We want to offer a robot cell that takes raw parts off a pallet, loads them into a lathe or mill and puts the finished ones back, so one machinist can leave it running overnight. The first customers are workshops of public railways and water utilities. They buy by tender, so standard interfaces and quick repair score points. I expect about 200 a year. Guards and the control cabinet come from a partner.

Parts weigh up to 19 kg. The everyday job is an aluminium blank of 140 x 90 x 30 mm, at least 28 to a pallet, and for that one the machine should wait no more than 15 seconds between parts. Pallets are 1200 x 800 mm and get swapped by forklift. The robot has to reach 1.6 m from its centre, both at pallet height and at a spindle 1.1 m up, serve at least 300 degrees around it, and repeat to 0.1 mm. Nothing may be built over the machine, because they load it by crane. Keep the cell under 400 kg without parts. Tools go on an ISO 9409-1-50-4-M6 flange. There's 380 V three-phase and air at 6 bar, plus coolant mist and chips everywhere. Losing power or air mustn't drop a part, and the operator should be able to set the grip force by hand. If the control fails at full speed, the big movements must be caught mechanically without wrecking the main structure. A replacement robot must go back on the same spot without being aligned again.

We're a foundry with a machine and sheet-metal shop. We can cut straight gear teeth but not spiral ones, and I can spare two fitters, so no filing to fit. Build cost should stay below €28,000.

---

**What the load asks for**

A 19 kg part weighs 186 N. I allow 6 kg for tooling, so the arm carries 25 kg. The pallet surface is low and the spindle is 1.1 m up, so the shoulder belongs between them. Coolant and chips mean that lines should run inside wherever they can.

**An arm beside the machine**

A gantry would carry the weight easily, but to serve 1.6 m on both sides it needs a beam over 3 m long across the crane's path. A six-axis arm on a pedestal leaves that space free.

The pedestal is 345 mm high and puts the shoulder axis, J2, at 870 mm. J2 stands 150 mm ahead of the turning axis, J1. The lower arm is 790 mm long, and the wrist centre lies 835 mm along and 250 mm above the elbow axis, J3. Reach is 150 + 790 + √(835² + 250²) = 1,812 mm. With the gripper over the pallet the wrist is about 505 mm below J2, and 1.73 m remains.

I considered driving the elbow from the shoulder through a parallel link. It would take some 13 kg off the elbow, but the linkage goes flat before half a turn, and J3 has 258 degrees. Its motor therefore sits at the elbow.

**Six drives**

J1 to J3 use bought cycloidal reducers whose own bearings carry the arm. Stretched out, J2 holds the part with 186 N × 1.96 m = 365 N m. Tooling adds about 110 and the arm some 715, on estimated link masses: about 1.19 kN m against 1,225 rated. J3 needs about 450 of its 570 N m.

A J1 motor on the axis would force the harness outside, where it would wrap round the base. So the 2.5 kW motor stands 100 mm to the side and drives a 78-tooth gear with 22 teeth. The harness rises through a 54 mm bore.

In the wrist, the part's centre is 210 mm ahead of the wrist centre and 210 mm to the side, a lever of 297 mm:

- J5 needs 55 N m for the part and about 10 for tooling, against 73.
- J4 also turns the forearm's off-centre weight, about 71 against 75.
- J6 needs 186 N × 0.21 m = 39 N m, against 45.

Wrist motors behind the elbow would need shafts through J4's hollow spindle. I put them in the forearm, which leaves its bore, 44 mm at the narrowest, to cables and hoses. We can't cut spiral teeth, so the hypoid and bevel sets are bought as lapped pairs. We hob the spur gears ourselves.

**Two grippers back to back**

With one gripper, the machine waits while the arm puts down a part and fetches the next. Two grippers on opposite faces of a fork exchange parts with half a turn of J6, 0.33 s at 550 degrees a second.

The parallel gripper presses with 2,360 N and the three-jaw one with 1,800 N. At a friction of 0.3 they hold 708 and 540 N, against 373 N for twice the heaviest part. Each has a check valve beside it that traps the air, and every motor has a spring-applied brake. Two regulators with displays, in a red box behind the elbow, set the grip force.

**Stops that bend**

At full speed the stretched arm carries an estimated 1,430 J about J1, 1,020 J about J2 and 430 J about J3. A rigid stop would pass that blow into the castings, so cheap pieces yield:

- J1: a 36 mm mild steel post bends through 32 degrees at 2.57 kN m, which takes 1,430 J.
- J2: a bought crush tube gives 28 kN over 37 of its 45 mm.
- J3: a 24 mm mild steel pin bends.

These sums leave out the arm's weight and a drive that still pushes. At J2's rear stop the weight alone, 1.19 kN m at 0.2 m, takes the tube to 1,020 / (28 - 6) = 46 mm. It must be longer, J3's pin must take the weight too, and all three stops the drive.

Base, turret and lower arm pass these forces on, so they are ductile iron, EN-GJS-500-7. From the elbow outwards the castings are aluminium, because every kilogram there loads J2.

A J2 stop puts about 5.6 kN m on the floor. Across the pedestal's 382 mm diagonal that is 14.7 kN at one corner. Each hollow M30 levelling screw therefore stands round an M16 anchor drawn up to 20 kN, and that foot doesn't lift.

**A pallet for changing jobs**

A tray milled for each part would hold well but costs a new tray for every job. The deck is instead a 10 mm aluminium plate with 748 holes at 35 mm pitch. Three studs locate each blank, and a 3 mm nest plate closes the open sides. That gives 32 places. Six square-tube legs leave 104 mm under the edge bars for forks. Two cones on the floor frame centre the pallet with 0.4 mm of play. Both stand on one long side, so a pallet turned round can't settle.

**Processes for 200 a year**

Die-casting and moulding tools would weigh heavily on each cell at this volume. The large housings are sand cast and machined at their seats; the wrist housing and forearm cover are investment cast. The cost aim decides the two white covers: ABS sheet formed over a simple mould, with draft and rounded edges. Brackets, lids and the red box are laser-cut sheet. The pedestal is two bent 8 mm halves between 20 mm plates, with its four robot seats faced after welding.

**Lines through the joints**

Power, encoder, signal and air lines enter at the back of the base. They rise through J1, and those for the elbow and beyond climb inside the lower arm. The lines for J5, J6 and the tool pass through J4. Seven 4 mm tool lines go on through a 19 mm bore in the wrist, after two loose turns in the forearm that feed J5 and J6. Lined clamps take the pull. Beside J2 and J3 the bundle runs in the open.

**Building and repairing it**

Base, J1 reducer and turret are joined first and lowered onto the pedestal. A round and a diamond pin fix their place, so any base fits any pedestal. Shoulder drive and lower arm follow. Elbow, wrist and wrist drives are built on the bench. The wrist motors come out under the forearm's cover, and the seal round the tool lines is changed from the front.

**Check against the brief**

- 19 kg: not shown. On estimated masses J2 has about 3% to spare at standstill and J4 about 5%, so heavy parts move slowly. The masses must be worked out from the model, and the arm lightened if they are higher.
- 28 blanks: met, 32. Whether that lasts the night depends on machining times the buyer must give.
- 15 seconds: to be tested. The three-jaw gripper suits round parts, so its hold on the rectangular blank must be proved first. Two heavy parts at once overload J5, so the pair together may weigh 19 kg; heavier ones go singly.
- Pallet size and forklift: met, 1200 x 800 mm.
- 1.6 m: met, 1.73 m at pallet height and 1.80 m at the spindle.
- 300 degrees: met, 340.
- 0.1 mm: to be tested. The J1 gears have 0.24 mm of play, which is 0.16 mm at full reach when the load reverses, so positions must be approached from one side. A blank can also lie 1.5 mm off in its nest, so the machine's vice needs an end stop.
- Nothing over the machine: met.
- 400 kg: met by estimate, 360 without guards and cabinet.
- Flange: met. A diamond pin fixed in its dowel hole would stand 6 mm out, and other tools would need a hole there. The pin is therefore pressed into the gripper's fork and slips into the flange, so that it leaves with the fork.
- 380 V and 6 bar: met.
- Coolant and chips: partly met. Gears are sealed, but the motors' order must still name a protection class. Sloped by 8 degrees, the red box's roof would end about 5 mm below the top of the spindle's bore and leave it open. At 4 degrees its underside ends at 312 - 203 × tan 4° - 2 = 296 mm above the elbow axis, and the bore's top is at 289. A rubber profile on the hood's front edge seals against the back plate. That plate reaches down to the box's floor, since one cut to the elbow's own section would leave a 10 mm slot there. Tape closes the other seams. A 1 mm slit at the floor's front edge lets water out, and the valve board is lacquered against the mist that comes in. The box is still open from inside, though. The forearm has no floor where the tool lines leave it, and its passage leads through J4's 44 mm bore into the box, so mist and fine chips can reach the valves, switches and sockets. The passage needs a slit foam plug at the forearm's clamp, where the lines don't twist, and the grommet in the box's floor needs tape round its lines.
- Power or air loss: to be tested. The parallel gripper's spring alone holds 168 N and the three-jaw gripper has none, so the heaviest part depends on the check valve. In the three-jaw gripper 19 kg slips once the trapped air is down to 186 / 540 × 6 = 2.1 bar, so it must stay above that through a whole night without supply.
- Grip force by hand: met. At reduced pressure the weight limit falls too, and the toothed fingers can mark soft parts. For finished faces, smooth fingers must be drawn and their grip worked out.
- Mechanical stops: not yet met. J1 to J3 have them, to be resized for weight and drive and then crash-tested. J4 to J6 rely on the controller; I have to ask the buyer whether they need stops too.
- Replacement without aligning: pinned, to be tested. Scribed pins show each joint's zero only by eye, so how a new arm's zeros are matched closely is still to be settled.
- Quick repair: to be timed on a motor change.
- No filing: met, but the gear sets need shims chosen at assembly, which takes fitters' time.
- €28,000: not costed, which has to come before release. Sand castings, formed covers, sheet parts and stock drives serve it.

I'm holding back the release of the model that follows for the foam plug, the stops, the masses, the cost and for the grippers' night without air.

design.py (build123d, millimetres) builds the pieces and their assembly, and ends with product, the parts list, where each made piece names the folder of its shop programs. Its other words: bodies: what moves as one, the first standing still; joins: how the copies of a body hold; joints: a tree, each at 0 in the pose drawn; stops: copies that meet at the end of a range; couples: gears, screws, belts and cables; cables: drawn only; order: each copy with the way it comes from, and how far; show: about six seconds of the product at work; stands: false if it is held, hung or bolted down; mounted: what a wall, door or bench holds; yearly: how many are made in a year; spec: the ratings, loads, sizes and flows of such a product; drives: what moves each axis; tools: tool points with their payload. Part 1 of 6:

FILE: design.py
"""Pallet machine-tending cell: a six-axis arm on a pedestal, a double gripper and a studded pallet."""
import math
from functools import cache
from typing import NamedTuple

from build123d import *


CUT, KEEP = Mode.SUBTRACT, Mode.INTERSECT
PITCH = {3: 0.5, 4: 0.7, 5: 0.8, 6: 1, 8: 1.25, 10: 1.5, 12: 1.75, 16: 2, 30: 2, 90: 2}  # M30 and M90 are fine threads
CLEARANCE = {3: 3.4, 4: 4.5, 5: 5.5, 6: 6.6, 8: 9, 10: 11, 12: 13.5, 16: 17.5}
COUNTERBORE = {3: 6.5, 4: 8, 5: 10, 6: 11, 8: 14, 10: 18, 12: 20, 16: 36}
HEAD = {3: 5.5, 4: 7, 5: 8.5, 6: 10, 8: 13, 10: 16, 12: 18, 16: 24}
UNIT = {"x": Vector(1, 0, 0), "y": Vector(0, 1, 0), "z": Vector(0, 0, 1)}


def point(axis, level, u=0, v=0):
    """The point at a level along an axis; u, v are (y, z) across x, (x, z) across y and (x, y) across z."""
    return Vector(*{"x": (level, u, v), "y": (u, level, v), "z": (u, v, level)}[axis])


def polar(r, angle, at=(0, 0)):
    return at[0] + r * math.cos(math.radians(angle)), at[1] + r * math.sin(math.radians(angle))


def ring(d, count, first=0, at=(0, 0)):
    return [polar(d / 2, first + k * 360 / count, at) for k in range(count)]


def grid(us, vs):
    return [(u, v) for u in us for v in vs]


def both(size):
    return -size, size


def mirrored(half):
    """A whole outline from its right half, given from bottom to top."""
    return [*half, *((-p[0], *p[1:]) for p in reversed(half))]


def frame(origin, z, x):
    return Location(Plane(origin, x_dir=x, z_dir=z))


def toward(axis, level, spot, way):
    return Location(Plane(point(axis, level, *spot), z_dir=UNIT[axis] * way))


def radial(r, angle, z):
    """A place on a cylinder about z, looking outward."""
    return Rot(0, 0, angle) * toward("x", r, (0, z), 1)


def set_screw_at(level, shaft, length, angle):
    """The place of a set screw whose tip bears on a shaft's side or flat."""
    return Rot(0, 0, angle) * frame((shaft + length, 0, level), (1, 0, 0), (0, 1, 0))


class Screws(NamedTuple):
    """A pattern of screws: the holes in both pieces and the screws' places all come from it."""
    size: str
    face: str  # the way the heads look
    level: float  # where the heads bear
    spots: list
    grip: float  # from there to the tapped piece
    sunk: float = 0  # depth of the counterbore
    through: float = 0  # thickness of a piece that is tapped right through

    @property
    def d(self):
        return int(self.size.split("M")[1].split("x")[0])

    @property
    def length(self):
        return int(self.size.split("x")[1])

    @property
    def thread(self):
        return self.through or self.length - self.grip + math.ceil(1.6 * PITCH[self.d])

    @property
    def out(self):
        return UNIT[self.face[1]] * (1 if self.face[0] == "+" else -1)

    def places(self, link=Location()):
        return [link * Location(Plane(point(self.face[1], self.level, *s), z_dir=self.out)) for s in self.spots]


# ---------------------------------------------------------------- axes and pose
PEDESTAL_H = 345
J2_OUT, J2_UP, LOWER_ARM, ELBOW_UP, FOREARM, FLANGE_X = 150, 525, 790, 250, 835, 100
J2 = (J2_OUT, J2_UP)
POSE_J1, POSE_J2, POSE_J3, POSE_J4, POSE_J5, POSE_J6 = 106, 4, -18.5, -8.7, -62, 20.5

FLOOR = Rot(0, 0, 180 - POSE_J1)
BASE = FLOOR * Pos(0, 0, PEDESTAL_H)
TURRET = BASE * Rot(0, 0, POSE_J1)  # x forward, y to the arm's left
ARM = TURRET * Pos(J2_OUT, 0, J2_UP) * Rot(0, POSE_J2, 0)  # z along the lower arm
ELBOW = ARM * Pos(0, 0, LOWER_ARM) * Rot(0, -POSE_J3 - POSE_J2, 0)  # x along the forearm
FORE = ELBOW * Pos(0, 0, ELBOW_UP) * Rot(POSE_J4, 0, 0)  # z along J5
WRIST = FORE * Pos(FOREARM, 0, 0) * Rot(0, 0, POSE_J5)  # x along J6
TOOL = WRIST * Rot(POSE_J6, 0, 0)
PALLET = FLOOR * Pos(-949, 525, 0)

# ---------------------------------------------------------------- pedestal
PLATE, PLATE_R, PLATE_T, PLATE_HOLE, PLATE_Z = 335, 20, 20, 120, 26
COLUMN_AF, COLUMN_T, COLUMN_R = 305, 8, 10
SEAT_DEPTH, SEAT_FROM = 1, 66  # the top plate's corners are faced after welding
COLUMN_H = PEDESTAL_H + SEAT_DEPTH - PLATE_Z - 2 * PLATE_T
JACKS = grid(both(135), both(135))
JACK_D, JACK_L, JACK_AF, JACK_HEX, LOCK_NUT = 30, 92, 24, 18, (46, 15)
# A hard stop of J2 puts 5.6 kN m on the floor, 14.7 kN on one corner. Each corner has a bonded M16 anchor, 160 deep (about 35 kN allowed), drawn up to 20 kN,
# and a pad that brings both together down to 15 MPa on the concrete
JACK_BORE, FOOT_PLATE = 17.5, (56, 8)
JACK_TOP = FOOT_PLATE[1] + JACK_L
ANCHOR, ANCHOR_NUT, ANCHOR_WASHER = (16, 121), (24, 14.8), (17, 30, 3)  # only what stands above the floor is drawn

# ---------------------------------------------------------------- base
FOOT, FOOT_PAD, FOOT_T, FOOT_CHAMFER = 343, 100, 20, 22
BASE_H, BASE_R, BASE_TOP_R, BASE_GAP = 234, 171, 145, 5
BASE_WALL, BASE_ROOF = 14, 24
PANEL_X, PANEL_W, PANEL_Z, PANEL_T = -176, 196, (24, 202), 4
PANEL_WINDOW = mirrored([(54, 38), (82, 66), (82, 160), (54, 188)])
SOCKET_AT, SOCKET_SIZE, SOCKET_CUTOUT = (12, 135), (140, 43, 28), (104, 35)  # heavy-duty connector, size 24 B
BATTERY_AT, BATTERY_SIZE, BATTERY_LEAD = (6, 72), (75, 72, 18), 12
AIR_AT, AIR_THREAD, BLANK_AT, BLANK_HOLE = (-70, 135), 14, (66, 84), 25
FOOT_BOLTS = Screws("ISO4017 M16x35", "+z", FOOT_T - 2, grid(both(150), both(150)), FOOT_T - 2, 2, PLATE_T - SEAT_DEPTH)
FOOT_DOWEL, FOOT_DOWELS, FOOT_DOWEL_DEPTH = (12, 30), [(110, -150), (-110, 150)], 12
FOOT_DIAMOND_PIN = (FOOT_DOWEL[0], 2 * FOOT_DOWEL_DEPTH)  # the longer round dowel takes the base first, and this pin sets its turn
PANEL_SCREWS = Screws("ISO4762 M6x12", "-x", PANEL_X - PANEL_T, grid(both(82), (34, 192)), PANEL_T)
SOCKET_SCREWS = Screws("ISO4762 M4x10", "-x", PANEL_X - PANEL_T - 5, grid((SOCKET_AT[0] - 65, SOCKET_AT[0] + 65), (SOCKET_AT[1] - 16, SOCKET_AT[1] + 16)), 5, 0, PANEL_T)
BATTERY_SCREWS = Screws("ISO4762 M4x16", "-x", PANEL_X - PANEL_T - 12, grid((BATTERY_AT[0] - 30, BATTERY_AT[0] + 30), (BATTERY_AT[1] - 22, BATTERY_AT[1] + 28)),
                        12, 6, PANEL_T)
# Rubber-lined clamps take the lines' pull on each side of every joint; an earth lug bonds each casting that carries no motor
CLAMP_H, CLAMP_BOSS, LUG_T, LUG_BARREL, TOOTHED_WASHER = 35, 24, 1, (10, 22, 3.5), (6.4, 11, 0.7)
# Bore, outside and width of each clamp as it is drawn up on its bundle, in the middle of its range
TRUNK_CLAMP, CLAMP, CABLE_CLAMP, FORE_BAND, HOSE_CLAMP = (30, 36, 20), (26, 32, 20), (22, 28, 20), (21, 27, 20), (12, 18, 16)
EARTH_GRIP = LUG_T + TOOTHED_WASHER[2]
BASE_CLAMP = Screws("ISO4762 M8x10", "-z", SOCKET_AT[1] + CLAMP_H, [(-100, 8)], 0)
BASE_EARTH = Screws("ISO4762 M6x10", "-z", BASE_H - BASE_ROOF - EARTH_GRIP, [(-88, 62)], EARTH_GRIP)


# ---------------------------------------------------------------- servo motors and reducers, catalogue sizes
class Motor(NamedTuple):
    side: float
    flange: float
    pilot: float
    pilot_h: float
    circle: float
    screw: int
    shaft: float
    shaft_l: float
    key: float
    stator_l: float
    brake_l: float
    encoder: float
    encoder_l: float
    plug: float  # diameter of the power plug
    slim: bool = False  # both sockets stand on the brake, and the flange has no O-ring


class Taper(NamedTuple):
    """A tapered roller bearing, ISO 355."""
    bore: float
    outer: float
    width: float  # from the cone's back to the cup's
    cone: float
    cup: float


class Reducer(NamedTuple):
    outer: float
    flange: float
    pilot: float
    pilot_l: float
    spigot: float
    reach: float  # from the motor's face to the case's seat
    ways: tuple  # the carrier's three grease ways: their size and circle


class Gear(NamedTuple):
    module: float
    teeth: int
    backlash: float
    width: float
    bore: float
    length: float
    hub: float = 0


MAIN_MOTOR = Motor(130, 14, 110, 5, 145, 8, 24, 50, 8, 148, 44, 84, 36, 24)
ELBOW_MOTOR = Motor(90, 10, 80, 4, 100, 6, 16, 36, 5, 112, 36, 66, 28, 24)
ROLL_MOTOR = Motor(80, 9, 70, 3, 90, 5, 16, 30, 5, 91, 32, 58, 24, 16)
WRIST_MOTOR = Motor(60, 7, 50, 5, 70, 4, 9, 26, 3, 66, 26, 38, 20, 16, True)
PITCH_MOTOR = WRIST_MOTOR._replace(stator_l=84)
SIGNAL_PLUG, SOCKET_L = 16, 14
CARRIER_PROUD, SPIGOT_H, MAIN_BEARING = 3, 5, (10, 14)
RUN = 0.05  # running clearance
DIAMOND_PLAY, DIAMOND_PRESS = 0.02, 0.015  # of a diamond pin's head and of its shank (n6); beside a pilot or a round dowel, such a pin only sets the turn
PRESS_SHAFT, PRESS_SEAT, PRESS_SEAL = 0.007, 0.015, 0.2  # interference of a bearing on its shaft (k5) and in its seat (M7), and of a lip seal
PRESS_WARM = 0.055  # of a large bearing in aluminium (P7): it is still tight 40 K warmer
CLAMP_GAP = 0.2  # left between two pieces whose screws must clamp a bearing's ring
O_GROOVE, O_SEAT = 5, (5.4, 1.5)  # a 3 mm cord's groove, on the diameter (17% squeeze); a 2 mm cord's seat in a face, on the diameter and deep (25%)

# J1: a hollow cycloidal reducer whose case is the black ring under the turret
J1_CASE_D, J1_CASE_Z, J1_SPIGOT, J1_PILOT, J1_RACE = 248, (240, 297), 208, 110, 192
J1_MOTOR_AT, J1_MOTOR_Z = (0, 100), 372
J1_PINION, J1_WHEEL = Gear(2, 22, 0.12, 20, MAIN_MOTOR.shaft, 50, 38), Gear(2, 78, 0.12, 16, 72, 16)
J1_PINION_Z, J1_WHEEL_Z, J1_REDUCTION = 312, 314, 35.75
GUIDE_D, GUIDE_BORE, GUIDE_COLLAR, GUIDE_Z = 60, 54, 82, (224, 229, 362)
GUIDE_GROOVE = (GUIDE_D - 2, 238, 240.5)
GUIDE_SCREWS = Screws("ISO4762 M4x12", "-z", GUIDE_Z[0], ring(71, 4, 45), GUIDE_Z[1] - GUIDE_Z[0])
J1_SEAL = (GUIDE_D, 75, 8)
J1_CARRIER_SCREWS = Screws("ISO4762 M12x40", "-z", BASE_H - BASE_ROOF + 2, ring(150, 8, 22.5), BASE_ROOF - 2, 2)
J1_CASE_SCREWS = Screws("ISO4762 M8x60", "-z", J1_CASE_Z[0] + 9, [s for s in ring(230, 16) if abs(s[0]) > 1], 48, 9)
J1_WHEEL_SCREWS = Screws("ISO4762 M5x25", "+z", J1_WHEEL_Z + J1_WHEEL.length, ring(90, 6), J1_WHEEL.length, 0, 9)
J1_MOTOR_SCREWS = Screws("ISO4762 M8x25", "+z", J1_MOTOR_Z + MAIN_MOTOR.flange, ring(MAIN_MOTOR.circle, 4, 45, J1_MOTOR_AT), MAIN_MOTOR.flange)
# J1's leaves down through the carrier, over an O-ring, and along a way in the base's roof to a plug
J1_WAY, J1_WAY_D, J1_WAY_SEAL, J1_OUTLET_Z, J1_OUTLET_R = (75, 45), 6.8, (9, 13), 220, 146
J1_OUTLET, J1_OUTLET_L = radial(J1_OUTLET_R, J1_WAY[1], J1_OUTLET_Z), J1_OUTLET_R - J1_WAY[0] + 4
J1_MOTOR = frame((*J1_MOTOR_AT, J1_MOTOR_Z), (0, 0, -1), (0, -1, 0))

# ---------------------------------------------------------------- turret
TABLE_R, TABLE_TOP_R, TABLE_Z = 128, 108, (J1_CASE_Z[1], 322, 350)
GEAR_ROOM_D, GEAR_ROOM_Z, SPIGOT_DEPTH, PINION_ROOM = 170, 340, 9, 56
SHOULDER_R, SHOULDER_Y, SHOULDER_WALL_Y, SHOULDER_BORE = 118, (-118, -10), -62, 60
TURRET_WEB = [(42, 335), (110, 300), (160, 312, 20), (257, 474), (J2_OUT, J2_UP), (42, 560)]
TURRET_FIN = [(-100, 335), (60, 335), (110, 632), (-70, 548, 20), (-100, 482, 20)]
TURRET_FIN_Y, HARNESS_WINDOW = -40, (84, 120, 410)  # width, height, middle
TURRET_SADDLE = [(50, 340), (92, 340), (135, 420), (60, 470)]
MOTOR_PAD = mirrored([(12, 317, 10), (48, 342, 10), (67, 350, 4), (67, J1_MOTOR_Z)])
MOTOR_PAD_Y = (35, 167)
LUG_Y, LUG_Z, LUG_X, LUG_W = 134, (300, 326), 59, 28
SLING_LUGS = {"+y": both(LUG_X), "-y": [LUG_X]}  # on the right, the stop block's lug stands in the place of the rear one
REAR_LUG, FRONT_LUG = (-172, 28, 320, 350), [(120, 312), (200, 312, 4), (214, 346, 4), (120, 346)]
REAR_BOSS = (36, 305, (-140, 0))
J2_REDUCER = Reducer(221, 20, 186, 45, 70, SHOULDER_Y[1] - SHOULDER_Y[0], (8, 50))
J2_RATIO = 141
J2_MOTOR = frame((J2_OUT, SHOULDER_Y[1], J2_UP), (0, -1, 0), (0, 0, -1))
J2_GEAR = J2_MOTOR * Pos(0, 0, J2_REDUCER.reach)
J2_CASE_SCREWS = Screws("ISO4762 M8x25", "-y", SHOULDER_Y[0] - 11, ring(204, 16, 11.25, J2), 11, 9)
J2_MOTOR_SCREWS = Screws("ISO4762 M8x25", "+y", SHOULDER_Y[1] + MAIN_MOTOR.flange, ring(MAIN_MOTOR.circle, 4, 45, J2), MAIN_MOTOR.flange)
SLING_HOLES = [Screws("ISO4762 M12x12", face, LUG_Y if face == "+y" else -LUG_Y, grid(xs, [313]), 0) for face, xs in SLING_LUGS.items()]
EYE_THREAD, EYE_BOSS = Screws("ISO4762 M12x16", "+z", J2_UP + SHOULDER_R - 3, [(J2_OUT + 48, -36)], 0), 32  # for a lifting eye
J1_GREASE = Screws("ISO4762 M8x10", "+y", MOTOR_PAD_Y[1], [(0, 334)], 0)
TURRET_CLAMP = Screws("ISO4762 M8x10", "+z", TABLE_Z[2] + 12, [(16, -78)], 0)
J2_GREASE = Screws("ISO4762 M8x10", "+y", SHOULDER_Y[1], [(J2_OUT, J2_UP + 80)], 0)
GUARD_T, GUARD_Y = 4, (-104, -50)
GUARD_LINE = [(-51, 352), (-77, 352), (-77, 385), (-104, 385), (-134, 355)]
GUARD_SCREWS = Screws("ISO7380 M5x10", "+z", TABLE_Z[2] + GUARD_T, grid([-59], (-71, -83)), GUARD_T)  # in the solid rim round the J1 gear room

# Formed covers: outline at the rim, depth, and facets as (a point, the outward normal)
COVER_WALL, COVER_DRAFT, COVER_EAR, COVER_LIP = 3, 3, (30, 7), 2.5  # the draft and lip of a formed sheet
COVER_SLEEVE, COVER_HOLE = (5.3, 7, COVER_WALL), 7.2  # a steel sleeve in each ear takes the screw's preload off the plastic
SHOULDER_COVER = [(-80, 354), (192, 354), (238, 446), (238, 612), (105, 620), (45, 640), (-80, 640)]
SHOULDER_COVER_END, SHOULDER_COVER_R = 230, 26
SHOULDER_FACETS = [((0, 230, 574), (0, 0.8, 0.6)), ((-34, 230, 0), (-0.66, 0.75, 0))]
SHOULDER_NOTCH = (70, 170, 378)  # half width, how far in y, how high: it clears the J1 motor's pad
SHOULDER_COVER_SCREWS = Screws("ISO7380 M5x12", "+y", SHOULDER_Y[1] + COVER_WALL, [(-93, 415), (-93, 470), (150, 626), (248, 490), (248, 560)], COVER_WALL)
ELBOW_COVER = [(-76, -150), (82, -150), (82, -2), (2, 80), (-76, 80)]
ELBOW_COVER_END, ELBOW_COVER_R = 168, 22

# ---------------------------------------------------------------- hard stops, 1 degree past each end of J1, J2 and J3
# Each takes the stretched arm with its payload and rotor at full speed by yielding, and is changed after a crash.
# J1, 1430 J: a block under the turret bends a mild steel post at the mouth of its socket, 83 below, with 31 kN (2.6 kN m) and through 32 degrees.
J1_STOP_R, J1_STOP_ANGLE, STOP_PLAY = 170, 76, 0.1
POST_AT, POST_SIDE, BLOCK_SIDE = polar(J1_STOP_R, J1_STOP_ANGLE), Rot(0, 0, J1_STOP_ANGLE), Rot(0, 0, J1_STOP_ANGLE + 180)
POST_D, POST_TIP, POST_Z = 36, 25, (126, 190, 220, 270, 294)  # its foot, the socket's mouth, where the cone begins and ends, its top
POST_BOSS, POST_BOSS_WALL, POST_SET_L = (120, 213, 43), 14, 20  # from and to radius, half width
POST_SET = POST_SIDE * Pos(J1_STOP_R) * set_screw_at(160, (POST_D - STOP_PLAY) / 2, POST_SET_L, 0)
STOP_BLOCK, STOP_BLOCK_Z, STOP_BLOCK_EDGE, STOP_LUG, STOP_LUG_Z = ((148, 196), 28), (273, 308), 2, (100, 200, 35), (300, 338)  # the block is let into the lug
STOP_BLOCK_SCREWS = Screws("ISO4762 M12x50", "+z", STOP_LUG_Z[1] - 2, grid((159, 185), [0]), STOP_LUG_Z[1] - 2 - STOP_BLOCK_Z[1], 2)
# J2, 1020 J: the bosses on the lower arm crush a damper of 28 kN by 37 of its 45 mm.
BUFFER, BUFFER_STUD, BUFFER_BOSS = (30, 66), "ISO4762 M10x16", 36
J2_STOPS = [Screws(BUFFER_STUD, "+z", 376, [(-30, -79)], 0), Screws(BUFFER_STUD, "+x", 97, [(-98, 328)], 0)]
BUFFER_LUG = ((-114, -60), (308, 348), 50)
# J3, 430 J: two lugs of the elbow bend a mild steel pin in the lower arm, with 760 N m and through 32 degrees.
J3_ENDS, J3_STOP_R, J3_LUG, J3_LUG_Y = (-85, 173), 104, (88, 120, 30), -85  # against the lower arm; the lugs: from and to radius, thickness
PIN_D, PIN_TIP_Y, PIN_FLATS, PIN_BOSS, PIN_RIB = 24, -69, (21, 8), 48, 12
J3_STOP = Screws("ISO4762 M10x12", "+y", -146, [(0, LOWER_ARM - J3_STOP_R)], 0, 0, 14)  # the pin's tail, in the floor of its socket

# ---------------------------------------------------------------- lower arm
ARM_HUB_R, ARM_TOP_R, ARM_HALF, ARM_KNEES = 115, 81, 69, (226, 660)
ARM_J2_Y = SHOULDER_Y[0] - J2_REDUCER.flange - CARRIER_PROUD
ARM_INNER_Y, ARM_OUTER_Y, ARM_J3_Y, ARM_STEP_R, ARM_STEP_Z = -116, -240, -93, 128, 100
ARM_BACK = [(-226, -130), (-226, 115, 200), (ARM_OUTER_Y, 226, 200), (ARM_OUTER_Y, 678, 40), (-160, 772, 40), (-160, 890)]
ARM_TO_J2, ARM_TO_J3 = frame((0, SHOULDER_Y[0], 0), (0, -1, 0), (1, 0, 0)), frame((0, -72, LOWER_ARM), (0, -1, 0), (1, 0, 0))
ARM_DRAFT, ARM_EDGE = 2, 14
ARM_WALL, ARM_WELLS = 7, ((84, -165), (56, -115))  # the wells' radius and floor
ARM_WINDOWS, ARM_WINDOW = (335, 555), (64, 90)  # one over each clamp; they are short, so that the shank stays a closed box against J1's twist
STOP_Z, STOP_BOSS, STOP_STUDS = 197, (102, 56, -96), ((30, 46, -88), (-23, 48, -68))
STOP_HOLES = [*(Screws("ISO4762 M16x16", "+y", y, [(x, STOP_Z)], 0) for x, _, y in STOP_STUDS), Screws("ISO4762 M6x10", "+y", STOP_BOSS[2], [(7, STOP_Z - 18)], 0)]
J2_ARM_SCREWS = Screws("ISO4762 M12x40", "-y", ARM_WELLS[0][1] + 2, ring(120, 12, 15), 22, 2)
J3_ARM_SCREWS = Screws("ISO4762 M10x35", "-y", ARM_WELLS[1][1] + 2, ring(80, 8, 22.5, (0, LOWER_ARM)), 20, 2)
ARM_CLAMPS = Screws("ISO4762 M8x10", "-y", ARM_INNER_Y - 20, [(0, z) for z in ARM_WINDOWS], 0)
# J2's and J3's old grease gathers in a recess under each carrier's spigot, and leaves by a plug in the well's floor
GREASE_RECESS = SPIGOT_H + 4
ARM_OUTLETS = [Screws("ISO4026 M8x8", "-y", floor, [at], 0, 0, y - GREASE_RECESS - floor)
               for (_, floor), y, at in zip(ARM_WELLS, (ARM_J2_Y, ARM_J3_Y), ((-22, 4), (0, LOWER_ARM + 14)))]
ARM_EARTH = Screws("ISO4762 M6x10", "-y", ARM_WELLS[0][1] - EARTH_GRIP, [(-22, -30)], EARTH_GRIP)
LID_T, ARM_LID, HUB_LID_D, HARNESS_HOLE = 2, (96, 410, 445), 196, 46
ARM_LID_SCREWS = Screws("ISO7380 M5x10", "-y", ARM_OUTER_Y - LID_T, grid(both(40), (250, 445, 640)), LID_T, 0, ARM_WALL)
HUB_LID_SCREWS = Screws("ISO7380 M5x10", "-y", ARM_BACK[0][0] - LID_T, ring(184, 4, 45), LID_T)

# ---------------------------------------------------------------- elbow housing and J4 gearbox
BARREL_R, BARREL_Y, BARREL_WALL_Y, BARREL_BORE = 84, (-72, -16), -34, 44
J3_REDUCER = Reducer(168, 18, 140, 32, 50, BARREL_Y[1] - BARREL_Y[0], (6, 40))
J3_RATIO = 141
J3_MOTOR = frame((0, BARREL_Y[1], 0), (0, -1, 0), (1, 0, -1))
J3_GEAR = J3_MOTOR * Pos(0, 0, J3_REDUCER.reach)
J3_CASE_SCREWS = Screws("ISO4762 M6x25", "-y", BARREL_Y[0] - 11, ring(154, 16, 11.25), 11, 7)  # 13 kN each: they hold 2400 N m by friction
J3_DOWEL, J3_DOWELS = (6, 20), [polar(77, 90)]  # the pilot centres the case, and one diamond pin sets its turn
J3_MOTOR_SCREWS = Screws("ISO4762 M6x20", "+y", BARREL_Y[1] + ELBOW_MOTOR.flange, ring(ELBOW_MOTOR.circle, 4), ELBOW_MOTOR.flange)
J3_GREASE = Screws("ISO4762 M8x10", "+y", BARREL_Y[1], [polar(58, 135)], 0, 0, BARREL_Y[1] - BARREL_WALL_Y)
DECK_Z = 110  # the pad that carries the red box
HAUNCH_Z = 130  # under the red box, a haunch carries the web's edge over the harness's window
ELBOW_WEB = [(-97, -30, 8), (60, -58), (112, -30, 10), (215, 88, 10), (215, 160), (112, 160), (105, HAUNCH_Z, 12), (70, HAUNCH_Z, 20), (36, DECK_Z, 16),
             (-50, DECK_Z, 6), (-97, 62, 8)]
ELBOW_WEB_Y = -66
WEB_POCKET = [(126, 12), (186, 66), (126, 66)]  # lightens the web
CASE_X, CASE_NOSE = (104, 246), (195, 116, 80)  # back and front; where the nose begins, its two radii
CASE_SECTION = mirrored([(70, ELBOW_UP - 100), (95, ELBOW_UP - 55), (95, ELBOW_UP + 40), (55, ELBOW_UP + 100)])
CASE_PAD = ((CASE_X[0], 140), (ELBOW_UP - 95, ELBOW_UP - 22), 99)
PAD_THREADS = Screws("ISO4762 M6x8", "+y", CASE_PAD[2], grid([122], (ELBOW_UP - 84, ELBOW_UP - 32)), 0)  # for the user's own fittings
J4_BLOCK, J4_NECK, NECK_RIB = ((110, 222), 90, 134), ((116, 212), 76), ((146, 162), 89, ELBOW_UP - 55)
J4_MOTOR_AT, J4_MOTOR_Z = (171, 42), 85
J4_MOTOR = frame((*J4_MOTOR_AT, J4_MOTOR_Z), (0, 0, 1), (-1, 0, 0))
J4_AXIS = frame((0, 0, ELBOW_UP), (1, 0, 0), (0, 1, 0))
J4_ROOM, J4_PILOT, J4_LIP, J4_SUMP = (162, 196), (166, 58), 106, ((126, 204), (-52, 2), (98, 192))
# The spindle's bearings stand back to back, which spreads them to 144: J3's peak puts 7.6 kN on each. The shims under the nuts set backlash and preload
J4_BEARING, J4_BEARINGS_X, J4_SEAL, J4_SEALS_X = (90, 115, 13), (113, 209), (85, 120, 12), (92, 233)
J4_SEAT, J4_SHIM, SPINDLE_NUT, J4_PILOT_PLAY = J4_BEARING[1] - PRESS_WARM, (J4_BEARING[0], 97, 1), (J4_BEARING[0], 97, 104, 8), 0.16
# The pinion has a preloaded pair of its own, back to back; the motor's keyed shaft slides in it and takes no thrust
J4_PINION_BEARING, J4_PINION_Z, J4_PINION_GAP, J4_PINION_PASS, J4_PINION_HUB = Taper(25, 47, 15, 15, 11.5), 120, 12, 41, 30  # 32005
J4_PINION_TOP, J4_CAGE_ROOM = J4_PINION_Z + 2 * J4_PINION_BEARING.width + J4_PINION_GAP, 44
J4_CUP_RING, J4_CONE_RING, J4_DEPTH_SHIM, J4_NUT = (40, 46.8, J4_PINION_GAP), (25, 31, J4_PINION_GAP), (J4_CAGE_ROOM, 46.8, 1), (25, 32, 38, 7)
# The spacer's nose clamps the cups against the shim and the housing's shoulder; it also carries the lip seal that keeps the oil off the motor
J4_CUPS = (J4_PINION_Z + J4_PINION_BEARING.width - J4_PINION_BEARING.cup, J4_PINION_TOP - J4_PINION_BEARING.width + J4_PINION_BEARING.cup)
J4_SHOULDER, J4_CAGE_END = J4_CUPS[1] + J4_DEPTH_SHIM[2], J4_PINION_TOP + 1
J4_SPACER, J4_SPACER_Z, J4_SPACER_GROOVE, J4_PINION_SEAL = (32, J4_PINION_BEARING.outer - 0.1, 69), (95, 101), (44.5, 105, 107.2), (J4_PINION_HUB, 42, 7)
J4_PINION_SEAL_Z = J4_PINION_Z - J4_PINION_SEAL[2] - 1
J4_SPACER_SCREWS = Screws("ISO4762 M5x16", "-z", J4_SPACER_Z[0], ring(58, 4, 45, J4_MOTOR_AT), J4_SPACER_Z[1] - J4_SPACER_Z[0] + CLAMP_GAP)
SPINDLE_X, SPINDLE_D, SPINDLE_BORE, SPINDLE_WALL, SPINDLE_HOLE = (97, 252), 96, 78, 14, 44
SPINDLE_FLANGE, J4_RING = (124, 136, 144), (116, 160, 156, 160)
BACK_PLATE_T, BACK_PLATE_BOSS, BACK_PLATE_PILOT, BACK_PLATE_END = 12, 132, 6, 129
BACK_DOWEL, BACK_DOWELS = (8, 20), [(73, ELBOW_UP - 71), (-68, ELBOW_UP + 66)]
BACK_PLATE_X = CASE_X[0] - BACK_PLATE_T
BACK_PLATE_SCREWS = Screws("ISO4762 M6x16", "-x", BACK_PLATE_X + 7, mirrored([(62, ELBOW_UP - 89), (85, ELBOW_UP - 51), (85, ELBOW_UP + 37), (50, ELBOW_UP + 90)]), 5, 7)
J4_RING_SCREWS = Screws("ISO4762 M6x20", "-x", SPINDLE_FLANGE[1], ring(110, 8), SPINDLE_FLANGE[2] - SPINDLE_FLANGE[1], 0, J4_RING[2] - SPINDLE_FLANGE[2])
J4_MOTOR_SCREWS = Screws("ISO4762 M5x20", "-z", J4_MOTOR_Z - ROLL_MOTOR.flange, ring(ROLL_MOTOR.circle, 4, 45, J4_MOTOR_AT), ROLL_MOTOR.flange)
FOREARM_SCREWS = Screws("ISO4762 M8x30", "-x", SPINDLE_X[1] - SPINDLE_WALL, ring(62, 8, 22.5), SPINDLE_WALL, 0, 17)
SIGHT_GLASS = Screws("ISO4762 M16x8", "+y", 95, [(186, 274)], 0, 0, 22)  # the oil is filled through its hole
OIL_PLUG = Screws("ISO4762 M12x10", "+y", J4_BLOCK[1], [(206, 114)], 0)
VENT_SCREW = Screws("ISO7380 M6x10", "+z", ELBOW_UP + 100, [(122, 0)], 0, 0, 100 - J4_PILOT[0] / 2)  # taken out while the oil is filled
PLUG_PITCH, DRAIN_L = 1.5, 106
MARK_PLATE, MARK_AT = (18, 64, 3), (158, 246)
MARK_SCREWS = Screws("ISO7380 M4x8", "+y", 95 + MARK_PLATE[2], [(MARK_AT[0], MARK_AT[1] + k) for k in both(24)], MARK_PLATE[2])
SHEET_T, SHEET_R, CLINCH_NUT = 2, 2, (7.9, 2, 5.4, 0.9)  # the nut's body and shank
J4_COVER_X, J4_COVER_Z, J4_COVER_DEPTH, J4_GROMMET = (104, 234), (-67, 84, 102), 96, ((130, 38), 28)
TIE_MOUNT_AT, TIE_MOUNT_HOLE = (130, -14), 6
J4_COVER_SCREWS = Screws("ISO7380 M4x10", "+y", J4_BLOCK[1] + SHEET_T, [(122, 94), (186, 94)], SHEET_T)
J4_FOOT_X, J4_FOOT_Z = 86, (8, 46)
J4_FOOT_SCREWS = Screws("ISO7380 M4x10", "+y", BARREL_Y[1] + SHEET_T, [(94, 16), (94, 38)], SHEET_T)
ELBOW_COVER_SCREWS = Screws("ISO7380 M5x12", "+y", BARREL_Y[1] + COVER_WALL, [(-87, -15), (-87, 45), (-30, 90), (95, -18)], COVER_WALL)
ELBOW_GUARD_LINE, ELBOW_GUARD_Y = [(-59, 113), (-99, 71), (-99, -72)], (-62, -4)
ELBOW_GUARD_SCREWS = Screws("ISO7380 M5x12", "-x", ELBOW_GUARD_LINE[1][0] - GUARD_T / 2, [(-44, -5), (-44, 30)], GUARD_T)

# ---------------------------------------------------------------- grip-force control: the red box
BOX_HALF, BOX_FLOOR, BOX_BACK, BOX_FRONT = 95, 138, -112, BACK_PLATE_X - 1
BOX_KNEE, BOX_HEEL, BOX_TOP, BOX_SLOPE = 212, -56, 312, 4  # the roof ends above the spindle's bore
# The back plate closes the box's whole front, from the floor to past the roof; a profile on the hood's front edge seals against it
BACK_PLATE_SECTION = mirrored([(BOX_HALF, BOX_FLOOR, 2), (BOX_HALF, 302), (55, ELBOW_UP + 100)])
BOX_SEAL = (1.5, 7)  # the thickness of its lips, and its depth
BOX_TABS = ((52, 84), (232, 264), 22)  # along the floor, up the back, how high
BOX_SCREWS = [Screws("ISO7380 M4x8", way + "y", side * BOX_HALF, [(68, BOX_FLOOR + 14), (BOX_BACK + 14, 248)], SHEET_T) for way, side in (("+", 1), ("-", -1))]
KNOB_Y, REGULATOR_THREAD, GAUGE_Z, GAUGE_HOLE = 50, 30, 240, 27
BOX_CHAMFER = math.degrees(math.atan2(BOX_KNEE - BOX_FLOOR, BOX_HEEL - BOX_BACK))
REGULATORS = [Pos((BOX_BACK + BOX_HEEL) / 2, y, (BOX_FLOOR + BOX_KNEE) / 2) * Rot(0, 180 + BOX_CHAMFER, 0) for y in both(KNOB_Y)]
GAUGES = [frame((BOX_BACK, y, GAUGE_Z), (-1, 0, 0), (0, 1, 0)) for y in both(KNOB_Y)]
BOX_GROMMET, WEB_WINDOW = ((68, 30), 34), ((85, 84), 42)
WEB_CLAMP, WEB_LUG = Screws("ISO4762 M8x10", "-x", WEB_WINDOW[0][0] + CLAMP_H, [(-84, WEB_WINDOW[0][1])], 0, 0, 14), 11
BOX_CLAMPS = Screws("ISO4762 M8x10", "-x", BACK_PLATE_X, [(28, 184), (58, 209)], 0)  # motor cables, tool lines
BRACKET_T, BRACKET_X, BRACKET_Y = 4, (-54, -30, 22, 46), (-62, 60)
BRACKET_SCREWS = Screws("ISO4762 M6x16", "+z", DECK_Z + BRACKET_T, grid((-15, 7), (-54, -28)), BRACKET_T)
TRAY_SCREWS = Screws("ISO7380 M4x6", "+z", BOX_FLOOR + SHEET_T, grid([-45], both(18)) + grid([38], both(48)), SHEET_T, 0, BRACKET_T)
VALVES_AT, VALVES_SIZE = (6, 52), (48, 56, 52)
VALVE_SCREWS = Screws("ISO4762 M4x12", "+z", BOX_FLOOR + SHEET_T + 8, [(VALVES_AT[0], VALVES_AT[1] + k) for k in both(33)], 8)
BOARD, BOARD_T, BOARD_AT, STANDOFF_L = (62, 72), 1.6, (2, -52), 8
BOARD_Z = BOX_FLOOR + STANDOFF_L
BOARD_HOLES = grid(both(BOARD[0] / 2 - 4), both(BOARD[1] / 2 - 4))
BOARD_SCREWS = Screws("ISO7045 M3x6", "+z", BOARD_Z + BOARD_T, [(BOARD_AT[0] + u, BOARD_AT[1] + v) for u, v in BOARD_HOLES], BOARD_T)
STANDOFF_D = 4.2
IO_SOCKET, VALVE_SOCKET, SENSOR_SOCKETS, SOCKET_H = (24, 0), (0, 29), grid([-24], (-19.5, -6.5, 6.5, 19.5)), 7  # on the board

# ---------------------------------------------------------------- forearm
FORE_X0, FORE_HALF, FORE_TOP, FORE_SPLIT, NOSE_R = 248, 62, 122, 96, 68
FORE_KEEL, FORE_BOTTOM, FORE_CHINE = 27, -56, -16
FORE_HUMP, FORE_ROOT_TOP = (275, 405), 60
FORE_WALL, FORE_ROOF = 8, 4
FORE_BELLY = [(560, -70), (608, -52, 45), (656, 24, 10), (732, 50, 10), (790, 50), (790, 66), (920, 66), (920, -70)]
WAIST, WAIST_X, WAIST_Z = 52, (672, 772, 800), 72
HOLLOW, HOLLOW_KNEE, BELLY_LIP = 46, 54, [(660, 34), (732, 58)]  # below the waist the side falls back to a lip along the belly
TROUGH_X, TROUGH_FLOOR, TROUGH_STEP, SHELF_Z, NOSE_ROOM, NOSE_FLOOR, NOSE_HOLE = 352, (28, 37), 666, 76, 56, 66, 104
SHELF_T, SILL_X, SILL_Z, SILL_HALF = 18, 773, 81, 28  # the sill keeps the J5 bearing's threads blind
LABEL_FIELD = (540, 52, 96, 58)
FORE_FLANGE_X = SPINDLE_X[1] + FOREARM_SCREWS.through
SMALL_BEARING, SMALL_PASS = (10, 22, 6), 17  # 6900
SMALL_JOURNAL, SMALL_SEAT = SMALL_BEARING[0] + PRESS_SHAFT, SMALL_BEARING[1] - PRESS_SEAT
WRIST_PINION, WRIST_WHEEL = Gear(1, 20, 0.08, 10, WRIST_MOTOR.shaft, 20, 17), Gear(1, 32, 0.08, 8, SMALL_BEARING[0], 18, 22)
WRIST_CENTRES = WRIST_WHEEL.module * (WRIST_PINION.teeth + WRIST_WHEEL.teeth) / 2
# The bought sets: teeth of ring and pinion, and module
J4_TEETH, J5_TEETH, J6_TEETH, BEVEL_TEETH = (70, 1, 2.25), (50, 1, 2.15), (40, 4, 1.8), (48, 16, 1.5)
J4_RATIO, J5_HYPOID, J6_HYPOID, J6_BEVEL = (wheel // pinion for wheel, pinion, _ in (J4_TEETH, J5_TEETH, J6_TEETH, BEVEL_TEETH))
SHAFT_Z, SHAFT_Y, J5_MOTOR_X, J6_MOTOR_X = 97, 21, 492, 636
WRIST_MOTOR_Z = SHAFT_Z - WRIST_CENTRES
J5_CASE, J6_CASE = Pos(J5_MOTOR_X, SHAFT_Y, WRIST_MOTOR_Z), Pos(J6_MOTOR_X, -SHAFT_Y, WRIST_MOTOR_Z)
J5_MOTOR, J6_MOTOR = (case * frame((-SHEET_T, 0, 0), (1, 0, 0), (0, way, 0)) for case, way in ((J5_CASE, -1), (J6_CASE, 1)))  # on the cases' lids
GEAR_CASE_L, GEAR_CASE_HALF, GEAR_CASE_TOP, GEAR_FOOT_TOP, GEAR_POCKET, WHEEL_ROOM = (28, 44), (31, 21), 46, 39, 25, 36
GEAR_CASE_SECTION = mirrored([(GEAR_CASE_HALF[0], -GEAR_CASE_HALF[0], 3), (GEAR_CASE_HALF[0], 33), (23.5, GEAR_CASE_TOP)])
PINION_X, WHEEL_X, KEY_HOLE_R, KEY_HOLE_ANGLE = 6, 5, 30.3, 60
GREASE_PLUG, GREASE_PITCH = (8, 8), 1  # DIN 906: its 1:16 taper thread wedges tight in a parallel M8 x 1; it is drawn straight
KEY_HOLE = Pos(WHEEL_X + 5, 0, WRIST_CENTRES) * Rot(-KEY_HOLE_ANGLE, 0, 0) * Pos(0, 0, KEY_HOLE_R)  # for the set screw's key and for grease; it is plugged
# Each hypoid pinion runs in a pair of tapered roller bearings, back to back on a rib of the block. J5's peak puts 6.5 kN along it and 128 N m across it:
# 163 MPa in the journal, and 64 at the rated torque. The block is screwed down at both ends, so the front screws take the lift next to the mesh
THRUST_BEARING, THRUST_RIB, THRUST_PASS = Taper(20, 37, 12, 12, 9), 10, 31  # 32904
HYPOID_SHIM, HYPOID_NUT, HYPOID_COLLAR, HYPOID_NECK = (20, 28, 1), (20, 27, 32, 6), (24, 3), 18
PRELOAD_SHIM = (THRUST_BEARING.bore, 25, THRUST_RIB)  # between the cones, so that the nut goes tight
BLOCK_X, BLOCK_L, BLOCK_BACK, BLOCK_HALF, BLOCK_TOP, BLOCK_ROOF = 728, 2 * THRUST_BEARING.width + THRUST_RIB, -14, 43, 118, 119  # from the rear cone's back
BLOCK_TOE, BLOCK_TOE_Y, BLOCK_TOE_TOP, BLOCK_RIB = 15, (30, 46), 83, (THRUST_BEARING.width, THRUST_BEARING.width + THRUST_RIB)
BLOCK_SOLE, TOE_PLAY, TOE_R = 5, 0.5, 4  # the sole stands out round the dowels
TOE_NICHE = (BLOCK_TOE + TOE_PLAY + TOE_R, 2 * TOE_R)  # the toes lie in niches of the forearm's walls
TOE_NICHES = grid([BLOCK_X + (BLOCK_BACK + BLOCK_L) / 2 + x for x in both((BLOCK_L - BLOCK_BACK + TOE_NICHE[0]) / 2 - TOE_R)], both(BLOCK_TOE_Y[1] + TOE_PLAY - TOE_R))
# The block is also the bulkhead of the wrist's grease room: a lip seal behind each nut and a rubber frame round the rib part that room from the motors
HYPOID_SEAL, FRAME_SEAL, FRAME_SQUEEZE, FRAME_GROOVE = (17, THRUST_BEARING.outer, 7), 3, 0.5, (BLOCK_L / 2 - 2, BLOCK_L / 2 + 2)
SEAL_LAND = (BLOCK_X + FRAME_GROOVE[0] - 4, BLOCK_X + FRAME_GROOVE[1] + 4)
DRIVE_D, SLEEVE_D, SLEEVE_L, SLEEVE_X, SHANK_L = 12, 18, 30, BLOCK_BACK - 1, 14
KEY, KEY_L, KEY_DEPTH = 3, 12, 1.8  # DIN 6885
J5_SHAFT, J6_SHAFT = (frame((0, y, SHAFT_Z), (1, 0, 0), (0, 0, 1)) * Rot(0, 0, 90 + 180 / WRIST_WHEEL.teeth) for y in (SHAFT_Y, -SHAFT_Y))
WRIST_MOTOR_SCREWS = Screws("ISO4762 M4x20", "-x", -WRIST_MOTOR.flange - SHEET_T, ring(WRIST_MOTOR.circle, 4, 45), WRIST_MOTOR.flange + SHEET_T)
GEAR_CASE_SCREWS = Screws("ISO4762 M5x45", "+z", GEAR_FOOT_TOP, grid([36], both(15.5)), WRIST_MOTOR_Z + GEAR_FOOT_TOP - SHELF_Z)
BLOCK_SCREWS = Screws("ISO4762 M6x20", "+z", BLOCK_TOE_TOP, grid((BLOCK_BACK - 6.5, BLOCK_L + 6.5), both(38)), BLOCK_TOE_TOP - SHELF_Z)
BLOCK, BLOCK_DOWEL, BLOCK_DOWELS, BLOCK_DOWEL_Z = Pos(BLOCK_X, 0, 0), (8, 16), [(-6, 0), (27, 0)], (66, 83)
FLOOR_GROMMETS, FLOOR_GROMMET_D, GROMMET_WAYS = [(448, -22), (610, 22)], 26, ((4.5, 7), (-4.5, 6))  # each closes round its two cables
FORE_CLAMP, FORE_CLAMP_STUD, CLAMP_NUT = (378, 0), 18, (13, 6.8)  # it hangs under the trough's floor
FORE_COVER_SCREWS = Screws("ISO4762 M4x20", "+z", FORE_SPLIT + 11,
                           [(420, -51), (500, -51), (545, 51), (645, 51), (690, -42), (690, 42), *(polar(61, a, (FOREARM, 0)) for a in (-124, -45, 0, 45, 124))], 11, 16)
COVER_STUD = Screws("ISO4762 M5x6", "+z", FORE_TOP, [(606, 32)], 0, 0, FORE_ROOF)  # a thread for the user's own lines, closed by a screw
NOSE_INLET, INLET_BOSS = Screws("ISO4026 M8x8", "+z", FORE_TOP, [(FOREARM, 0)], 0, 0, 10), 20  # the wrist's grease goes in here

# ---------------------------------------------------------------- wrist
J5_BEARING, J5_RACE = (80, 135, 18), 100  # crossed-roller bearing with a drilled outer ring
J5_BEARING_Z = NOSE_FLOOR - J5_BEARING[2]
J5_BEARING_SCREWS = Screws("ISO4762 M5x20", "-z", J5_BEARING_Z + 6, ring(122, 8, 22.5, (FOREARM, 0)), 12, 6)
J5_RING, J6_RING = (82, 108, 78, 87), (48, 72, 80, 89)  # teeth from and to diameter, web's level, teeth's level
J5_SHIM, J5_PILOT = (80.2, 96, 0.5), (73, 5)  # the shim sets the backlash; the gear's pilot enters the bearing's inner ring
J5_RING_SCREWS = Screws("ISO4762 M6x16", "+z", NOSE_FLOOR + 6, ring(60, 10), 6, 6)
J6_RING_SCREW = Screws("ISO4762 M6x12", "+z", 86, [(0, 0)], 3, 3)
WRIST_R, WRIST_TOP, WRIST_DISC, WRIST_FRONT = 62, 47, 35, 76

WRIST_RIBS, PINION_BOX = (33, -20, -8), (-24, 28, 12)
WRIST_POCKETS = ((15, 31), (-3, 10))
# The bevel pinion's pair stands back to back: the cups are clamped between the housing's shoulder and the J5 ring gear, the cones and their ring by the screw
BEVEL_BEARING, BEVEL_BEARING_Z, BEVEL_BORE, BEVEL_FACE = Taper(15, 35, 11.75, 11, 10), 41.5, 32, (26, 36)  # 30202
BEVEL_TOP, BEVEL_CONE_RING = BEVEL_BEARING_Z + 2 * BEVEL_BEARING.width, (15, 21, 2 * (BEVEL_BEARING.width - BEVEL_BEARING.cone))
BEVEL_CUPS = [BEVEL_BEARING_Z + BEVEL_BEARING.width + cup for cup in both(BEVEL_BEARING.cup)]
BEVEL_SHIM, BEVEL_SEAT_SHIM = (15, 21, 0.5), (BEVEL_BORE, 34.9, 0.5)  # one under the cones sets the pinion's depth, one over them the J6 hypoid's backlash
BEVEL_RING_SHIM = (50, 58, 0.5)  # sets the bevel pair's backlash
J6_BEARING, J6_ROOM, J6_BACK, J6_SEAL = (50, 80, 13), 74, 7, (63, 75, 8)
J6_BEARING_X = 60
J6_BEARING_END = J6_BEARING_X + J6_BEARING[2]  # the cap's spigot bears here and clamps the outer ring
WRIST_OUTLET = Screws("ISO4026 M8x8", "-z", -WRIST_R, [(35, 0)], 0)  # the old grease leaves here
J6_CAP_T, WRIST_BORE, WRIST_MOUTH, FLANGE_BORE, HOSE_WAY = 10, 30, 38, 24, 24
# A steel liner keeps the tool lines off the turning bores. A lip seal in the flange runs on its hardened, ground nose, and is changed from the front
LINER_SEAT, LINER_PRESS, LINER_D, LINER_NOSE_BORE, LINER_STEP, LINER_END = (29, 12), 0.06, 28, 19, 48, 95
LINER_SEAL, LINER_SEAL_X = (22, 30, 7), 86.5
FLANGE_D, FLANGE_PILOT, FLANGE_DOWEL = 63, (31.5, 6), (6, 12)  # ISO 9409-1-50-4-M6
J6_CAP_SCREWS = Screws("ISO4762 M5x16", "+x", WRIST_FRONT + 5, [polar(51, a) for a in (-18, 36, 144, 198, 246, 294)], 5, 5)
J6_SEAL_END = J6_BEARING_END + J6_SEAL[2] + 2
BEVEL_DOWEL, BEVEL_DOWELS = (4, 12), ring(40, 3, 30)  # spring pins: they give to the holes' scatter, and bear 330 N m in shear
BEVEL_SCREWS = Screws("ISO4762 M4x20", "-x", 44, [s for k, s in enumerate(ring(40, 12, 30)) if k % 4], 12, 40)

# ---------------------------------------------------------------- double gripper
CARRIER_L, CARRIER_HALF, CARRIER_Z, CARRIER_T, CARRIER_BACK = 158, 45, both(45), 11, 16
GRIPPER_X = 210
CARRIER_SCREWS = Screws("ISO4762 M6x20", "+x", FLANGE_X + 10, ring(50, 4, 45), 10, 6)
DOWEL_AT, PORT_HOLE = (25, 0), 16
PARALLEL, CENTRIC = (100, 50, 81), (96, 44)
JAW, JAW_PROUD, JAW_STROKE, SHORT_STROKE = (36, 22, 18), 3, (-2, 8), (-1, 4)  # centric and parallel gripper; the part is gripped before the stroke ends
PARALLEL_AT = Pos(GRIPPER_X, 0, CARRIER_Z[0]) * Rot(180, 0, 0) * Rot(0, 0, 115)
CENTRIC_AT = Pos(GRIPPER_X, 0, CARRIER_Z[1]) * Rot(0, 0, 35)
PARALLEL_SCREWS = Screws("ISO4762 M5x25", "+z", 15, grid(both(33), both(19)), 15, PARALLEL[2] - 15, CARRIER_T)
CENTRIC_SCREWS = Screws("ISO4762 M6x25", "+z", 15, ring(76, 3, 60), 15, CENTRIC[1] - 15, CARRIER_T)
JAW_X, RAIL_X, RAIL_W, RAIL_H, SHORT_RAIL, LONG_RAIL = 13, 10, 28, 15, 72, 104
GRIPPER_DOWEL, GRIPPER_DOWELS, CENTRING = (5, 10), grid(both(22), [0]), (5.5, 8, 5)  # a round and a diamond pin locate each gripper, sleeves the rails
RAIL_SCREWS = Screws("ISO4762 M5x20", "+z", 8, [(JAW_X + 6, 0), (JAW_X + 18, 0)], 8 + CENTRING[2] / 2, RAIL_H - 8)
RAIL_FIRST, RAIL_STEP, HOLDER_SLOT = 50, 12, 4  # a row of threads, and in the holder a slot one step long, set the grip to any size
# Rails and holders mesh by 90 degree teeth, which take the jaws' force; the screw only keeps them shut, on a thick washer (104 MPa at 17 kN)
TOOTH_PITCH, TOOTH_DEPTH, TOOTH_BAND, TOOTH_RELIEF, HOLDER_WASHER, WASHER_WAY = 2, 0.8, 22, 1, (8.4, 21, 4), 22
TOOTH_MESH = 2 * TOOTH_DEPTH - TOOTH_PITCH / 2
HOLDER, HOLDER_LIP, HOLDER_SEAT, HOLDER_NOSE, HOLDER_TAPER, TWIN_W, TWIN_PITCH, FINGER_OUT = (54, 38, 18), 4, 8, 12, 20, 90, 64, 30
HOLDER_X = (FINGER_OUT + HOLDER_NOSE - HOLDER[0], FINGER_OUT + HOLDER_NOSE)  # from the screw
HOLDER_APEX = FINGER_OUT + HOLDER_NOSE / math.sin(math.radians(HOLDER_TAPER))
HOLDER_KNEE = HOLDER_APEX - HOLDER[1] / 2 / math.tan(math.radians(HOLDER_TAPER))
HOLDER_SCREW = Screws("ISO4762 M8x25", "+z", HOLDER_SEAT + HOLDER_WASHER[2], [(0, 0)], HOLDER_SEAT + HOLDER_WASHER[2] - TOOTH_MESH, 0, RAIL_H)
FINGER_D, FINGER_L, FINGER_STUD, FINGER_AF, GRIP_L = 20, 60, (10, 16), 17, 26
SERRATION, SERRATION_ROOT, SERRATION_PITCH = 1.2, 0.4, 2  # hardened 60 degree ring teeth
SERRATIONS = range(FINGER_L - GRIP_L, FINGER_L - 3, SERRATION_PITCH)
LOWER_SET, UPPER_SET = RAIL_FIRST, RAIL_FIRST + 4 * RAIL_STEP  # the long rails end there, so that no setting reaches the forearm's nose
NOZZLE = Screws("ISO4762 M8x10", "+z", CARRIER_Z[1], [(FLANGE_X + 34, -28)], 0, 0, CARRIER_T)
TOOL_CLAMP = Screws("ISO4762 M8x10", "+z", CARRIER_Z[0] + CARRIER_T, [(FLANGE_X + 38, 0)], 0, 0, CARRIER_T)
HOLD_VALVE, HOLD_VALVES = (36, 18, 22), [Pos(FLANGE_X + 50, y, CARRIER_Z[0] + CARRIER_T) for y in both(28)]  # one for each gripper
HOLD_SCREWS = Screws("ISO4762 M4x16", "-z", 4.5 - CARRIER_T, grid(both(11), [0]), CARRIER_T - 4.5, 4.5)

# ---------------------------------------------------------------- pallet
PALLET_L, PALLET_W, PALLET_H, DECK_T, PALLET_R = 1200, 800, 140, 10, 6
FRAME_T, FRAME_OUT, FRAME_W, RUNNER_T = FOOT_PLATE[1], 12, 70, 6  # frame and foot pads are cut from one plate
LEG, LEG_WALL, LEG_Z = 80, 4, FRAME_T + RUNNER_T
LEGS = grid((LEG / 2, PALLET_L / 2, PALLET_L - LEG / 2), (LEG / 2, PALLET_W - LEG / 2))
# Legs and bars are sized for the heat-affected zone, where welded 6061-T6 keeps half its yield, 115 MPa: 32 parts of 19 kg put 41 MPa into a bar and 2 MPa into a leg.
EDGE_BAR, SIDE_BAR_L, END_BAR_L = (15, 12), (PALLET_L - 3 * LEG) / 2, PALLET_W - 2 * LEG  # they stiffen the deck between the legs
SIDE_BARS = [Pos(x, y) for x, y in grid((LEG, (PALLET_L + LEG) / 2), (EDGE_BAR[0] / 2, PALLET_W - EDGE_BAR[0] / 2))]
END_BARS = [Pos(x, LEG) * Rot(0, 0, 90) for x in (EDGE_BAR[0] / 2, PALLET_L - EDGE_BAR[0] / 2)]
RUNNER_SLOTS = grid([k * (PALLET_L - LEG) / 2 + x for k in (0, 1) for x in (180, 320, 460)], (LEG / 2, PALLET_W - LEG / 2))
DECK_HOLE, DECK_PITCH, DECK_COUNT = 10, 35, (34, 22)
DECK_FIRST = [(size - (count - 1) * DECK_PITCH) / 2 for size, count in zip((PALLET_L, PALLET_W), DECK_COUNT)]
STUD_D, STUD_H, STUD_SHANK = 12, 16, (9.6, 9)  # they stand behind the blanks
BLANK, BLANK_POCKET = (90, 140, 30), (66, 116, 16)
NESTS = [(DECK_FIRST[0] + (3 + 4 * i) * DECK_PITCH, DECK_FIRST[1] + (4 + 5 * j) * DECK_PITCH) for i in range(8) for j in range(4)]  # where two rows of studs meet
RAW_NESTS, DONE_NESTS = NESTS[:23], NESTS[24:]  # the 24th nest's blank is in the gripper
